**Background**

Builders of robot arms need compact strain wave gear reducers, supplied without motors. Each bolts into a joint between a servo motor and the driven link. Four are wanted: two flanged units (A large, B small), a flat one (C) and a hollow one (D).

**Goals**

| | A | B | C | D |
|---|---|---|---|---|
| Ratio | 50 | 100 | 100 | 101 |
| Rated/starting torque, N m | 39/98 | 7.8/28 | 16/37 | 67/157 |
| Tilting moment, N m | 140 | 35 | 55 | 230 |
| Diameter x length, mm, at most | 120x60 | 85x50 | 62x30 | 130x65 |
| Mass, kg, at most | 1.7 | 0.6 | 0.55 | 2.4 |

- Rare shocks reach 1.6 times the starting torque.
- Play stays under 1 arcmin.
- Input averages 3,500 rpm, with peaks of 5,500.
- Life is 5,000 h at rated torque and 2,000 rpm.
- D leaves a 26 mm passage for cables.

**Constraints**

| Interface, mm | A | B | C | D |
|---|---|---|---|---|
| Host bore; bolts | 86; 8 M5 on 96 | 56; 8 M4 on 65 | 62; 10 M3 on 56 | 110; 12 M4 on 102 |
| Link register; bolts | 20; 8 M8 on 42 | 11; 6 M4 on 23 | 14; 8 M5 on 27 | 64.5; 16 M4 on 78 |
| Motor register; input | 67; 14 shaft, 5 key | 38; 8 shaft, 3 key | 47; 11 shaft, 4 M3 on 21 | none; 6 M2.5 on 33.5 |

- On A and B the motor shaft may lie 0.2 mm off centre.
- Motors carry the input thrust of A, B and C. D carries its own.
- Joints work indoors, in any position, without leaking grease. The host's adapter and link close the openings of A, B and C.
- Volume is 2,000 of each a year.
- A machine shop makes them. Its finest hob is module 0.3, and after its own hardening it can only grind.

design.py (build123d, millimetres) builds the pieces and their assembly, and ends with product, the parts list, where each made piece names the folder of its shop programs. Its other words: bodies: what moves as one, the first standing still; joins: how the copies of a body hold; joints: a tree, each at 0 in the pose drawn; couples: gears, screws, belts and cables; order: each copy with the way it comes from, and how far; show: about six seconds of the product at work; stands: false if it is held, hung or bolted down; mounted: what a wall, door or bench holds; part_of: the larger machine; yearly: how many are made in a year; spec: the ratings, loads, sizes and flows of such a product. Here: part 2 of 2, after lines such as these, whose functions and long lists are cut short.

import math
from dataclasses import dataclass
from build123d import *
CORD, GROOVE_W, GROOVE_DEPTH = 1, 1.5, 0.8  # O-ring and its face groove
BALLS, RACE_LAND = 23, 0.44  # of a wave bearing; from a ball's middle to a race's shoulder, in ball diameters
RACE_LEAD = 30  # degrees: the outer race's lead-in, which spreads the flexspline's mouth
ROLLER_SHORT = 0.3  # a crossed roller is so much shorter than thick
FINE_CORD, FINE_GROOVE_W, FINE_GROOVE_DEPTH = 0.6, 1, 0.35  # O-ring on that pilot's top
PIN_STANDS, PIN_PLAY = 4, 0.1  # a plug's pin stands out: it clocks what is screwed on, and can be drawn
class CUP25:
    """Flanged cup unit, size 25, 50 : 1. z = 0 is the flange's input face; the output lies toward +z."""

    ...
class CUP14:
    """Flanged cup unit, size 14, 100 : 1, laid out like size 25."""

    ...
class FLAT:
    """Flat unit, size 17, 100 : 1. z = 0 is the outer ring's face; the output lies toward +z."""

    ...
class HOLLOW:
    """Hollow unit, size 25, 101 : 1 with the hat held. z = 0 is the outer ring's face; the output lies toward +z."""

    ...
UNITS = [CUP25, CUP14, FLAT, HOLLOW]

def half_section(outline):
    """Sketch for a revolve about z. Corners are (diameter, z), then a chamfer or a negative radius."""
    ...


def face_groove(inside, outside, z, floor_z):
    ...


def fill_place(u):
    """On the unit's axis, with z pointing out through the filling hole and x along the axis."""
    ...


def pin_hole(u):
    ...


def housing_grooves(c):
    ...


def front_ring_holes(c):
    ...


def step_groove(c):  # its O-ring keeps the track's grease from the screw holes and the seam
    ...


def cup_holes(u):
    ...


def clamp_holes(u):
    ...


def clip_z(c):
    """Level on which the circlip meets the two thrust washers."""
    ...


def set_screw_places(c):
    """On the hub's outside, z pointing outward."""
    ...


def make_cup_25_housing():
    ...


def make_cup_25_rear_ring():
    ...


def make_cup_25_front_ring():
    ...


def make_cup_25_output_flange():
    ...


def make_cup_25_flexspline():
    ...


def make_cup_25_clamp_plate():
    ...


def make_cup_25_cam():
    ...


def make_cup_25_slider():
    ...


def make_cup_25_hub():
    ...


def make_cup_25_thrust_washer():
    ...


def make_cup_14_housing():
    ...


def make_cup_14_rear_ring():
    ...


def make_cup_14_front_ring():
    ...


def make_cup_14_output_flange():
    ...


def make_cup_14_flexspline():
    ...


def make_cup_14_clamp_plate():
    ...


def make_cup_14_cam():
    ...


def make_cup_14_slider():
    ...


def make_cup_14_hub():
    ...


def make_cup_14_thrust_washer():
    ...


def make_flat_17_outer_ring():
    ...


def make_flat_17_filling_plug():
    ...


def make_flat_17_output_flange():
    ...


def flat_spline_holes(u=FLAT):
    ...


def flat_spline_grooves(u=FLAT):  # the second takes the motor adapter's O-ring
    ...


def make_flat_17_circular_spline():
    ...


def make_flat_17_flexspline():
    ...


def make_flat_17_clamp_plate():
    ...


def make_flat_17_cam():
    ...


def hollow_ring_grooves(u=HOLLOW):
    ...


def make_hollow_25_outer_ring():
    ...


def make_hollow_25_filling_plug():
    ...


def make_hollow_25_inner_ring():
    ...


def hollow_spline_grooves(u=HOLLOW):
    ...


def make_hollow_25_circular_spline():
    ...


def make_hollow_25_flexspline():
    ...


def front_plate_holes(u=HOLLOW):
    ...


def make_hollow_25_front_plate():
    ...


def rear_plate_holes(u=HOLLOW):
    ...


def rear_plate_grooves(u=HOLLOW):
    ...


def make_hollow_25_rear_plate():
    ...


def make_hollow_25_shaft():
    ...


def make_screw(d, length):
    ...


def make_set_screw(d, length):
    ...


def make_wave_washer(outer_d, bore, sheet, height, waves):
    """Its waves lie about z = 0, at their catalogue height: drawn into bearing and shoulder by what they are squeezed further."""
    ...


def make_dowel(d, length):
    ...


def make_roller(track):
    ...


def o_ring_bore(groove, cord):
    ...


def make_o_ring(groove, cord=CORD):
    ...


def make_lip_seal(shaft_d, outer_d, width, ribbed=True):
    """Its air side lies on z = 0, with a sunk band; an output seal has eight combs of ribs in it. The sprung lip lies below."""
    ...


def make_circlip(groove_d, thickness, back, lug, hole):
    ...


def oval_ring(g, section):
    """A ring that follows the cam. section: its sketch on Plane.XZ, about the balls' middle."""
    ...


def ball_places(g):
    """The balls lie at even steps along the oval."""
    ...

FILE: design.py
def race_section(height, width, ball, side):
    """Section of a grooved race about a ball's middle. side: 1 the outer race, -1 the inner."""
    land = RACE_LAND * ball
    with BuildSketch(Plane.XZ) as section:
        with Locations((side * (land + height / 2) / 2, 0)):
            RectangleRounded(height / 2 - land, width, 0.25)
        Circle(ball / 2 + 0.005, mode=Mode.SUBTRACT)
    return section.sketch


def round_race(bore, outer, width, ball, side):
    section = Pos((bore + outer) / 4, 0) * race_section((outer - bore) / 2, width, ball, side)
    with BuildPart() as race:
        revolve(section, axis=Axis.Z)
    return race.part


def make_outer_race(g):
    """Its leading edge, toward +z, is chamfered by the cam's rise, so that the oval finds the round mouth."""
    end_z, run = g.width / 2, g.rise / math.tan(math.radians(RACE_LEAD))
    with BuildPart() as race:
        add(round_race(g.cam_d, g.bore, g.width, g.ball, 1))
        revolve(half_section([(g.bore - 2 * g.rise, end_z), (g.bore + 2 * g.rise, end_z), (g.bore + 2 * g.rise, end_z - 2 * run)]), axis=Axis.Z, mode=Mode.SUBTRACT)
    return race.part


def make_inner_race(g):
    return oval_ring(g, race_section((g.bore - g.cam_d) / 2, g.width, g.ball, -1))


def make_wave_cage(g):
    """A crown of nylon, snapped over the balls from +z."""
    with BuildSketch(Plane.XZ) as section:
        with Locations((-g.rise / 2, -0.33 * g.ball)):
            Rectangle(2 * RACE_LAND * g.ball - g.rise - 0.3, 0.33 * g.ball + g.width / 2 - 0.3, align=(Align.CENTER, Align.MIN))
    ring, places = oval_ring(g, section.sketch), ball_places(g)
    with BuildPart() as cage:
        add(ring)
        with Locations(*places):
            Sphere(g.ball / 2 + 0.03, rotation=(0, 0, 7), mode=Mode.SUBTRACT)
    return cage.part


def make_ball(d):
    with BuildPart() as ball:
        Sphere(d / 2)
    return ball.part


def make_support_ring(side):
    return round_race(*HOLLOW.bearing, HOLLOW.bearing_ball, side)


def make_support_balls():  # balls and cage in one piece
    radius, ball = sum(HOLLOW.bearing[:2]) / 4, HOLLOW.bearing_ball
    with BuildPart() as balls:
        revolve(face_groove(2 * radius - 0.35 * ball, 2 * radius + 0.35 * ball, -0.2 * ball, 0.6 * ball), axis=Axis.Z)
        with PolarLocations(radius, HOLLOW.bearing_balls):
            Sphere(ball / 2)
    return balls.part


# Places

FLIP = Rot(180, 0, 0)


def up(z):
    return Pos(0, 0, z)


def at(base, places, piece):
    return [base * place * piece for place in places]


def wave_place(u):
    """Middle of the wave bearing, its +z toward the cam's lip."""
    if u.cam_back_z > u.cam_z:
        return u.wave * up(u.cam_z + u.gear.width / 2)
    return u.wave * up(u.cam_z - u.gear.width / 2) * FLIP


def seal_place(u):
    return u.frame * up(u.seal_z + u.seal[2])


def support_places(u):
    return [up(z + u.bearing[2] / 2) for z in (u.front_bearing_z, u.rear_bearing_z)]


def shaft_seal_places(u):
    sunk = u.seal_land - u.shaft_seal[2]
    return [up(u.face_z - sunk), up(u.rear_boss_z + sunk) * FLIP]


def in_groove(groove):
    return up((groove[2] + groove[3]) / 2)


def on_step(c):
    return up((c.track.z + step_groove(c)[3]) / 2)


def plug_pin_place(u):
    return u.frame * pin_hole(u).places(u.ring_z - PIN_STANDS)[0]


def hub_place(c):
    return c.wave * Rot(0, 0, -90)


def screwed(holes, z=None):
    """Places of the screws in these holes, their heads on level z or in the counterbores."""
    z = holes.z + holes.way * holes.sink[1] if z is None else z
    return [place * FLIP if holes.way > 0 else place for place in holes.places(z)]


def boss_screws(u):
    return screwed(clamp_holes(u)[0], u.floor_z - u.clamp_t)


def dowels(u):
    return cup_holes(u)[1].places(u.floor_z + 0.2)


def washers(c):
    return [up(c.cam_z - k * c.washer_t) for k in (1, 2)]


def clip_place(c):
    return c.wave * up(clip_z(c) - c.clip[1]) * Rot(0, 0, c.clip_angle)


if __name__ == "__main__":
    A, B, F, H = CUP25, CUP14, FLAT, HOLLOW
    assembly = Compound(children=[
        A.frame * make_cup_25_housing(),  # Cup 25 housing-1
        A.frame * in_groove(housing_grooves(A)[1]) * make_o_ring(housing_grooves(A)[1]),  # Cup 25 O-ring-1
        A.frame * make_cup_25_rear_ring(),  # Cup 25 rear ring-1
        A.frame * make_cup_25_front_ring(),  # Cup 25 front ring-1
        A.frame * on_step(A) * make_o_ring(step_groove(A), FINE_CORD),  # Cup 25 seam O-ring-1
        *at(A.frame, front_ring_holes(A)[0].places(A.front_z), make_screw(A.ring_screw, A.ring_length)),  # Cup 25 bearing screw
        *at(A.frame, front_ring_holes(A)[1].places(A.front_z), make_screw(A.join_screw, A.join_length)),  # Cup 25 joining screw
        seal_place(A) * make_lip_seal(*A.seal),  # Cup 25 output seal-1
        *at(A.output, A.track.places(), make_roller(A.track)),  # Cup 25 roller
        A.output * make_cup_25_output_flange(),  # Cup 25 output flange-1
        A.output * make_cup_25_flexspline(),  # Cup 25 flexspline-1
        A.output * make_cup_25_clamp_plate(),  # Cup 25 clamp plate-1
        *at(A.output, dowels(A), make_dowel(*A.dowel)),  # Cup 25 dowel
        *at(A.output, boss_screws(A), make_screw(A.boss_screw, A.boss_length)),  # Cup 25 boss screw
        hub_place(A) * make_cup_25_hub(),  # Cup 25 hub-1
        A.wave * make_cup_25_slider(),  # Cup 25 slider-1
        A.wave * make_cup_25_cam(),  # Cup 25 cam-1
        *at(A.wave, washers(A), make_cup_25_thrust_washer()),  # Cup 25 thrust washer
        clip_place(A) * make_circlip(*A.clip),  # Cup 25 circlip-1
        wave_place(A) * make_inner_race(A.gear),  # Cup 25 inner race-1
        wave_place(A) * make_outer_race(A.gear),  # Cup 25 outer race-1
        wave_place(A) * make_wave_cage(A.gear),  # Cup 25 cage-1
        *at(wave_place(A), ball_places(A.gear), make_ball(A.gear.ball)),  # Cup 25 ball
        B.frame * make_cup_14_housing(),  # Cup 14 housing-1
        B.frame * in_groove(housing_grooves(B)[1]) * make_o_ring(housing_grooves(B)[1]),  # Cup 14 O-ring-1
        B.frame * make_cup_14_rear_ring(),  # Cup 14 rear ring-1
        B.frame * make_cup_14_front_ring(),  # Cup 14 front ring-1
        B.frame * on_step(B) * make_o_ring(step_groove(B), FINE_CORD),  # Cup 14 seam O-ring-1
        *at(B.frame, front_ring_holes(B)[0].places(B.front_z), make_screw(B.ring_screw, B.ring_length)),  # Cup 14 bearing screw
        *at(B.frame, front_ring_holes(B)[1].places(B.front_z), make_screw(B.join_screw, B.join_length)),  # Cup 14 joining screw
        seal_place(B) * make_lip_seal(*B.seal),  # Cup 14 output seal-1
        *at(B.output, B.track.places(), make_roller(B.track)),  # Cup 14 roller
        B.output * make_cup_14_output_flange(),  # Cup 14 output flange-1
        B.output * make_cup_14_flexspline(),  # Cup 14 flexspline-1
        B.output * make_cup_14_clamp_plate(),  # Cup 14 clamp plate-1
        *at(B.output, dowels(B), make_dowel(*B.dowel)),  # Cup 14 dowel
        *at(B.output, boss_screws(B), make_screw(B.boss_screw, B.boss_length)),  # Cup 14 boss screw
        hub_place(B) * make_cup_14_hub(),  # Cup 14 hub-1
        *at(hub_place(B), set_screw_places(B), make_set_screw(*B.set_screw)),  # Cup 14 set screw
        B.wave * make_cup_14_slider(),  # Cup 14 slider-1
        B.wave * make_cup_14_cam(),  # Cup 14 cam-1
        *at(B.wave, washers(B), make_cup_14_thrust_washer()),  # Cup 14 thrust washer
        clip_place(B) * make_circlip(*B.clip),  # Cup 14 circlip-1
        wave_place(B) * make_inner_race(B.gear),  # Cup 14 inner race-1
        wave_place(B) * make_outer_race(B.gear),  # Cup 14 outer race-1
        wave_place(B) * make_wave_cage(B.gear),  # Cup 14 cage-1
        *at(wave_place(B), ball_places(B.gear), make_ball(B.gear.ball)),  # Cup 14 ball
        F.frame * make_flat_17_outer_ring(),  # Flat 17 outer ring-1
        F.frame * fill_place(F) * make_flat_17_filling_plug(),  # Flat 17 filling plug-1
        plug_pin_place(F) * make_dowel(*F.pin),  # Flat 17 plug pin-1
        *at(F.frame, F.track.places(F.fill_angle), make_roller(F.track)),  # Flat 17 roller
        F.output * make_flat_17_output_flange(),  # Flat 17 output flange-1
        seal_place(F) * make_lip_seal(*F.seal),  # Flat 17 output seal-1
        F.frame * make_flat_17_circular_spline(),  # Flat 17 circular spline-1
        F.frame * in_groove(flat_spline_grooves()[0]) * make_o_ring(flat_spline_grooves()[0]),  # Flat 17 O-ring-1
        *at(F.frame, screwed(flat_spline_holes()[1]), make_screw(F.join_screw, F.join_length)),  # Flat 17 joining screw
        F.output * make_flat_17_flexspline(),  # Flat 17 flexspline-1
        F.output * make_flat_17_clamp_plate(),  # Flat 17 clamp plate-1
        *at(F.output, dowels(F), make_dowel(*F.dowel)),  # Flat 17 dowel
        *at(F.output, boss_screws(F), make_screw(F.boss_screw, F.boss_length)),  # Flat 17 boss screw
        F.wave * make_flat_17_cam(),  # Flat 17 cam-1
        wave_place(F) * make_inner_race(F.gear),  # Flat 17 inner race-1
        wave_place(F) * make_outer_race(F.gear),  # Flat 17 outer race-1
        wave_place(F) * make_wave_cage(F.gear),  # Flat 17 cage-1
        *at(wave_place(F), ball_places(F.gear), make_ball(F.gear.ball)),  # Flat 17 ball
        H.frame * make_hollow_25_outer_ring(),  # Hollow 25 outer ring-1
        H.frame * fill_place(H) * make_hollow_25_filling_plug(),  # Hollow 25 filling plug-1
        plug_pin_place(H) * make_dowel(*H.pin),  # Hollow 25 plug pin-1
        *at(H.frame, H.track.places(H.fill_angle), make_roller(H.track)),  # Hollow 25 roller
        H.output * make_hollow_25_inner_ring(),  # Hollow 25 inner ring-1
        seal_place(H) * make_lip_seal(*H.seal),  # Hollow 25 output seal-1
        H.frame * make_hollow_25_flexspline(),  # Hollow 25 flexspline-1
        H.frame * make_hollow_25_rear_plate(),  # Hollow 25 rear plate-1
        *at(H.frame, map(in_groove, hollow_ring_grooves() + rear_plate_grooves()), make_o_ring(hollow_ring_grooves()[0])),  # Hollow 25 brim O-ring
        *at(H.frame, screwed(rear_plate_holes()[1]), make_screw(H.join_screw, H.rear_length)),  # Hollow 25 rear screw
        H.output * make_hollow_25_circular_spline(),  # Hollow 25 circular spline-1
        H.output * make_hollow_25_front_plate(),  # Hollow 25 front plate-1
        *at(H.output, map(in_groove, hollow_spline_grooves()), make_o_ring(hollow_spline_grooves()[0])),  # Hollow 25 spline O-ring
        *at(H.output, screwed(front_plate_holes()[1]), make_screw(H.join_screw, H.front_length)),  # Hollow 25 front screw
        H.wave * make_hollow_25_shaft(),  # Hollow 25 shaft-1
        *at(H.frame, support_places(H), make_support_ring(1)),  # Hollow 25 bearing outer ring
        *at(H.frame, support_places(H), make_support_ring(-1)),  # Hollow 25 bearing inner ring
        *at(H.frame, support_places(H), make_support_balls()),  # Hollow 25 bearing balls
        H.output * up(H.front_bearing_z + H.bearing[2] + H.washer_room / 2) * make_wave_washer(*H.wave_washer),  # Hollow 25 wave washer-1
        *at(H.frame, shaft_seal_places(H), make_lip_seal(*H.shaft_seal, ribbed=False)),  # Hollow 25 shaft seal
        wave_place(H) * make_inner_race(H.gear),  # Hollow 25 inner race-1
        wave_place(H) * make_outer_race(H.gear),  # Hollow 25 outer race-1
        wave_place(H) * make_wave_cage(H.gear),  # Hollow 25 cage-1
        *at(wave_place(H), ball_places(H.gear), make_ball(H.gear.ball)),  # Hollow 25 ball
    ])


# The product

YEARLY = 2000  # of each size, an estimate
IRON, C45, BRONZE, BRASS = "ductile iron", "steel C45", "phosphor bronze", "brass C260"
BEARING_STEEL = "bearing steel 100Cr6"
GREASE = "lithium grease for strain wave gears, NLGI 2"
ALLOY_STEEL = "alloy steel 42CrMo4"
TEMPERED = "quenched and tempered, 30 to 34 HRC"


def one(u, *parts):
    return [f"{u.name} {part}-1" for part in parts]


def many(u, part, count):
    return [f"{u.name} {part}-{k + 1}" for k in range(count)]


def toward(place, x, y, z):
    return tuple((place * Pos(x, y, z)).position - place.position)


def put(u, copies, way, travel=45):
    """A step along the unit's axis, from the side way."""
    return {"put": copies, "from": toward(u.frame, 0, 0, way), "travel": travel}


def greased(step, grams):
    """The step, after so much grease is dosed into the room that it closes; the grease isn't drawn."""
    return step | {"grease": GREASE, "grease_grams": grams}


def made(u, part, material, finish="bright steel", **more):
    return {f"{u.name} {part}": {"folder": f"{u.name} {part}".lower().replace(" ", "_"), "material": material, "finish": finish, **more}}


def bought(u, part, name, finish, **more):
    return {f"{u.name} {part}": {"bought": name, "finish": finish, **more}}


def cap_screw(u, part, d, length, finish="blackened steel"):  # class 12.9, set with thread locker, which also seals open threads
    return bought(u, part, f"ISO4762 M{d}x{length}", finish)


def pin(u, part, size):
    return bought(u, part, "ISO2338 {}x{}".format(*size), "bright steel")


def hardened_pin(u, part, size):
    return bought(u, part, "hardened dowel pin {} m6 x {}, steel, ISO 8734".format(*size), "ground steel", material="hardened steel, 60 HRC")


def o_ring(u, part, groove, cord=CORD):
    return bought(u, part, f"ORING {o_ring_bore(groove, cord):g}x{cord}", "black rubber")


def lip_seal(u, part, size, rubber="NBR", finish="black rubber"):  # drawn as fitted; free, its case is larger and its lip smaller
    return bought(u, part, "rotary shaft seal {} x {} x {}, type AS, ".format(*size) + rubber, finish, material=f"rubber {rubber}")


def shared_pieces(u):
    g, t = u.gear, u.track
    bearing = f"flexible ball bearing {g.cam_d} x {g.bore} x {g.width}, {BALLS} balls of {g.ball}"
    return (
        made(u, "flexspline", ALLOY_STEEL, flexible=True)
        | bought(u, "roller", f"bearing roller {t.roller} x {t.roller - ROLLER_SHORT:g}, 62 HRC", "ground steel", material="bearing steel")
        | lip_seal(u, "output seal", u.seal)
        | bought(u, "inner race", bearing, "ground steel", material="bearing steel")
        | bought(u, "outer race", bearing, "ground steel", material="bearing steel")
        | bought(u, "ball", bearing, "chrome", material="bearing steel")
        | bought(u, "cage", bearing, "black plastic", material="PA6")
    )


def boss_pieces(u):
    return made(u, "clamp plate", C45) | made(u, "cam", ALLOY_STEEL) | hardened_pin(u, "dowel", u.dowel) | cap_screw(u, "boss screw", u.boss_screw, u.boss_length)


def on_cam(u):
    return one(u, "inner race", "cage") + many(u, "ball", BALLS)


def wave_bearing(u):
    return on_cam(u) + one(u, "outer race")


def rollers(u):
    return many(u, "roller", u.track.count)


def cup_output(u):  # the outer race slides into the flexspline and is gripped once both are sprung oval
    return one(u, "output flange", "flexspline", "outer race", "clamp plate") + many(u, "dowel", u.dowel_count) + many(u, "boss screw", u.out_count) + rollers(u)


def boss_joins(u):
    seats = [one(u, "inner race", "cam")] + [[dowel, *one(u, "output flange")] for dowel in many(u, "dowel", u.dowel_count)]
    return [[*pair, "press"] for pair in seats]


def boss_steps(u):
    return [put(u, many(u, "dowel", u.dowel_count), -1), put(u, one(u, "flexspline"), -1), put(u, one(u, "clamp plate"), -1), put(u, many(u, "boss screw", u.out_count), -1)]


def filling_steps(u):
    """Each roller drops through the filling hole and is pushed round the track; plug, pin and seal follow."""
    # The plug is set in with sealant, on a handle screwed into its thread
    outward, pitch = toward(u.frame * Rot(0, 0, u.fill_angle), 1, 0, 0), 360 / u.track.count
    turns = [((180 - pitch * k) % 360 - 180, roller) for k, roller in enumerate(rollers(u))]
    axis = {"at": tuple(u.frame.position), "axis": toward(u.frame, 0, 0, 1)}
    steps = [{"put": [roller], "turn": {**axis, "angle": angle}, "from": outward, "travel": 20} for angle, roller in sorted(turns, key=lambda turn: -abs(turn[0]))]
    plug = greased({"put": one(u, "filling plug"), "from": outward, "travel": 20}, u.track_grease)
    return steps + [plug, put(u, one(u, "plug pin"), -1), put(u, one(u, "output seal"), 1)]


def cup_unit(c):
    cone = lambda k: toward(c.output * Rot(0, 0, 360 * k / c.track.count), math.sqrt(0.5), 0, math.sqrt(0.5))
    set_screws = many(c, "set screw", len(c.set_angles))
    return {
        "pieces": shared_pieces(c) | boss_pieces(c)
        | made(c, "housing", IRON, "satin steel")
        | made(c, "rear ring", BEARING_STEEL, "ground steel")
        | made(c, "front ring", BEARING_STEEL, "blackened steel" if c is CUP14 else "ground steel")
        | made(c, "output flange", BEARING_STEEL, "ground steel")
        | made(c, "slider", BRONZE, "bronze")
        | made(c, "hub", C45)
        | made(c, "thrust washer", BRASS, "brass")
        | bought(c, "circlip", f"shaft circlip DIN 471 {c.hub_d} x {c.clip[1]}", "blackened spring steel", material="spring steel", flexible=True)
        | o_ring(c, "O-ring", housing_grooves(c)[1])
        | o_ring(c, "seam O-ring", step_groove(c), FINE_CORD)
        | (bought(c, "set screw", "ISO4026 M{}x{}".format(*c.set_screw), "blackened steel") if set_screws else {})
        | cap_screw(c, "bearing screw", c.ring_screw, c.ring_length, "zinc steel" if c is CUP14 else "blackened steel")
        | cap_screw(c, "joining screw", c.join_screw, c.join_length),
        "input": one(c, "hub", "slider", "cam", "circlip") + many(c, "thrust washer", 2) + set_screws + on_cam(c),
        "output": cup_output(c),
        "mounted": one(c, "housing"),
        "joins": boss_joins(c) + [[*one(c, "output seal", "front ring"), "press"], [*one(c, "circlip", "hub"), "snap"]],
        "order": [
            put(c, one(c, "housing"), -1),
            put(c, one(c, "O-ring"), 1),
            {"group": f"{c.name} front", "steps": [{"put": one(c, "front ring")}, put(c, one(c, "seam O-ring"), -1)]},
            {"group": f"{c.name} output", "steps": [
                {"put": one(c, "rear ring")},
                put(c, one(c, "output flange"), 1),
                *[{"put": [roller], "from": cone(k), "travel": 15} for k, roller in enumerate(rollers(c))],
                greased(put(c, [f"@{c.name} front"], 1), c.track_grease),
                put(c, many(c, "joining screw", c.join_count), 1),
                put(c, one(c, "output seal"), 1),
                *boss_steps(c),
            ]},
            put(c, [f"@{c.name} output"], 1),
            put(c, many(c, "bearing screw", c.ring_count), 1),
            {"group": f"{c.name} generator", "steps": [
                {"put": one(c, "hub")},
                put(c, one(c, "slider"), -1),
                put(c, one(c, "cam"), -1),
                put(c, wave_bearing(c), -1),
                *[put(c, [washer], -1) for washer in many(c, "thrust washer", 2)],
                put(c, one(c, "circlip"), -1),
                *[{"put": [screw], "from": toward(hub_place(c) * place, 0, 0, 1), "travel": 15} for screw, place in zip(set_screws, set_screw_places(c))],
            ]},
            greased(put(c, [f"@{c.name} generator"], -1), c.gear_grease),
        ],
    }


def flat_unit(u):
    return {
        "pieces": shared_pieces(u) | boss_pieces(u)
        | made(u, "outer ring", BEARING_STEEL, "blackened steel")
        | made(u, "output flange", BEARING_STEEL, "blackened steel")
        | made(u, "filling plug", BEARING_STEEL, "blackened steel")
        | made(u, "circular spline", IRON, "satin steel")
        | pin(u, "plug pin", u.pin)
        | o_ring(u, "O-ring", flat_spline_grooves()[0])
        | cap_screw(u, "joining screw", u.join_screw, u.join_length),
        "input": one(u, "cam") + on_cam(u),
        "output": cup_output(u),
        "mounted": one(u, "outer ring"),
        "joins": boss_joins(u) + [[*one(u, "output seal", "outer ring"), "press"], [*one(u, "plug pin", "filling plug"), "press"]],
        "order": [
            put(u, one(u, "outer ring"), -1),
            put(u, one(u, "output flange"), 1),
            *filling_steps(u),
            *boss_steps(u),
            {"group": f"{u.name} spline", "steps": [{"put": one(u, "circular spline")}, put(u, one(u, "O-ring"), 1)]},
            put(u, [f"@{u.name} spline"], -1),
            put(u, many(u, "joining screw", u.join_count), -1),
            {"group": f"{u.name} generator", "steps": [{"put": one(u, "cam")}, put(u, wave_bearing(u), -1)]},
            greased(put(u, [f"@{u.name} generator"], -1), u.gear_grease),
        ],
    }


def hollow_unit(u):
    support = "ball bearing 6808, {} x {} x {}".format(*u.bearing)
    inner, outer, balls, seals = (many(u, part, 2) for part in ("bearing inner ring", "bearing outer ring", "bearing balls", "shaft seal"))
    brim_rings, spline_rings, plates = many(u, "brim O-ring", 2), many(u, "spline O-ring", 2), one(u, "front plate", "rear plate")
    seats = [one(u, "inner race", "shaft"), one(u, "output seal", "outer ring"), one(u, "plug pin", "filling plug")]
    seats += [*zip(seals, plates), *zip(inner, one(u, "shaft") * 2)]
    return {
        "pieces": shared_pieces(u)
        | made(u, "outer ring", BEARING_STEEL, "ground steel")
        | made(u, "inner ring", BEARING_STEEL, "ground steel")
        | made(u, "filling plug", BEARING_STEEL, "ground steel")
        | made(u, "circular spline", IRON, "satin steel")
        | made(u, "front plate", C45)
        | made(u, "rear plate", C45)
        | made(u, "shaft", ALLOY_STEEL)
        | pin(u, "plug pin", u.pin)
        | bought(u, "bearing outer ring", support, "ground steel", material="bearing steel", grams=15)
        | bought(u, "bearing inner ring", support, "ground steel", material="bearing steel", grams=13)
        | bought(u, "bearing balls", support, "ground steel", material="bearing steel", grams=4)
        | bought(u, "wave washer", "wave spring washer for a 52 bearing seat, {0} x {1} x {2}, {4} waves, 140 N".format(*u.wave_washer), "bright steel", material="spring steel", grams=2.75, flexible=True)
        | lip_seal(u, "shaft seal", u.shaft_seal, "FKM", "#7a3b2c rubber")
        | o_ring(u, "brim O-ring", hollow_ring_grooves()[0])
        | o_ring(u, "spline O-ring", hollow_spline_grooves()[0])
        | cap_screw(u, "front screw", u.join_screw, u.front_length, "zinc steel")
        | cap_screw(u, "rear screw", u.join_screw, u.rear_length, "zinc steel"),
        "input": one(u, "shaft") + inner + balls + on_cam(u),
        "output": one(u, "inner ring", "circular spline", "front plate", "wave washer") + [outer[0], seals[0]] + spline_rings + many(u, "front screw", u.join_count) + rollers(u),
        "mounted": one(u, "outer ring"),
        "joins": [[*pair, "press"] for pair in seats],
        "order": [
            put(u, one(u, "outer ring"), -1),
            put(u, one(u, "inner ring"), 1),
            *filling_steps(u),
            put(u, brim_rings[:1], -1),
            {"group": f"{u.name} rear", "steps": [{"put": plates[1:]}, put(u, brim_rings[1:], 1), put(u, one(u, "flexspline"), 1)]},
            put(u, [f"@{u.name} rear"], -1),
            put(u, many(u, "rear screw", u.join_count), -1),
            {"group": f"{u.name} spline", "steps": [{"put": one(u, "circular spline")}, put(u, spline_rings[:1], 1), put(u, spline_rings[1:], -1)]},
            greased(put(u, [f"@{u.name} spline"], 1), u.teeth_grease),
            {"group": f"{u.name} generator", "steps": [
                {"put": one(u, "shaft")},
                put(u, wave_bearing(u), 1),
                put(u, [inner[0], outer[0], balls[0]], 1),
                put(u, [inner[1], outer[1], balls[1]], -1),
            ]},
            greased(put(u, [f"@{u.name} generator"], 1, 60), u.gear_grease),
            {"group": f"{u.name} front", "steps": [{"put": plates[:1]}, put(u, one(u, "wave washer"), -1)]},
            put(u, [f"@{u.name} front"], 1),
            put(u, many(u, "front screw", u.join_count), 1),
            put(u, seals[:1], 1),
            put(u, seals[1:], -1),
        ],
    }


def hinge(u, end):
    return {"name": f"{u.name} {end}", "type": "hinge", "on": "frame", "moves": f"{u.name} {end}", "at": tuple(u.frame.position), "axis": toward(u.frame, 0, 0, 1)}


def gather(key):
    return [entry for lists in LISTS.values() for entry in lists[key]]


LISTS = {u: {FLAT: flat_unit, HOLLOW: hollow_unit}.get(u, cup_unit)(u) for u in UNITS}

product = {
    "name": "Strain wave reducers: cup units 25 and 14, flat unit 17, hollow unit 25",
    "yearly": YEARLY,
    "pieces": {name: entry for lists in LISTS.values() for name, entry in lists["pieces"].items()},
    "bodies": {"frame": gather("mounted")} | {f"{u.name} {end}": LISTS[u][end] for u in UNITS for end in ("input", "output")},
    "joins": gather("joins"),
    "joints": [hinge(u, end) for u in UNITS for end in ("input", "output")],
    "couples": [{"follows": f"{u.name} output", "drive": f"{u.name} input", "ratio": 1 / u.ratio, "between": one(u, "circular spline" if u is HOLLOW else "flexspline", "inner race")} for u in UNITS],
    "order": gather("order"),
    "show": [{"move": {f"{u.name} input": 2880 for u in UNITS}, "seconds": 4, "steady": True}, {"move": {f"{u.name} input": 0 for u in UNITS}, "seconds": 3}],
    "stands": False,
    "mounted": gather("mounted"),  # four separate products, each bolted into its own joint
    "part_of": "robot joint",
    "spec": {
        "grams": 1500 + 520 + 460 + 2100,
        "loads": [{"joint": f"{u.name} output", "newton_metres": torque} for u in UNITS for torque in (u.rated, u.peak)],
    },
}
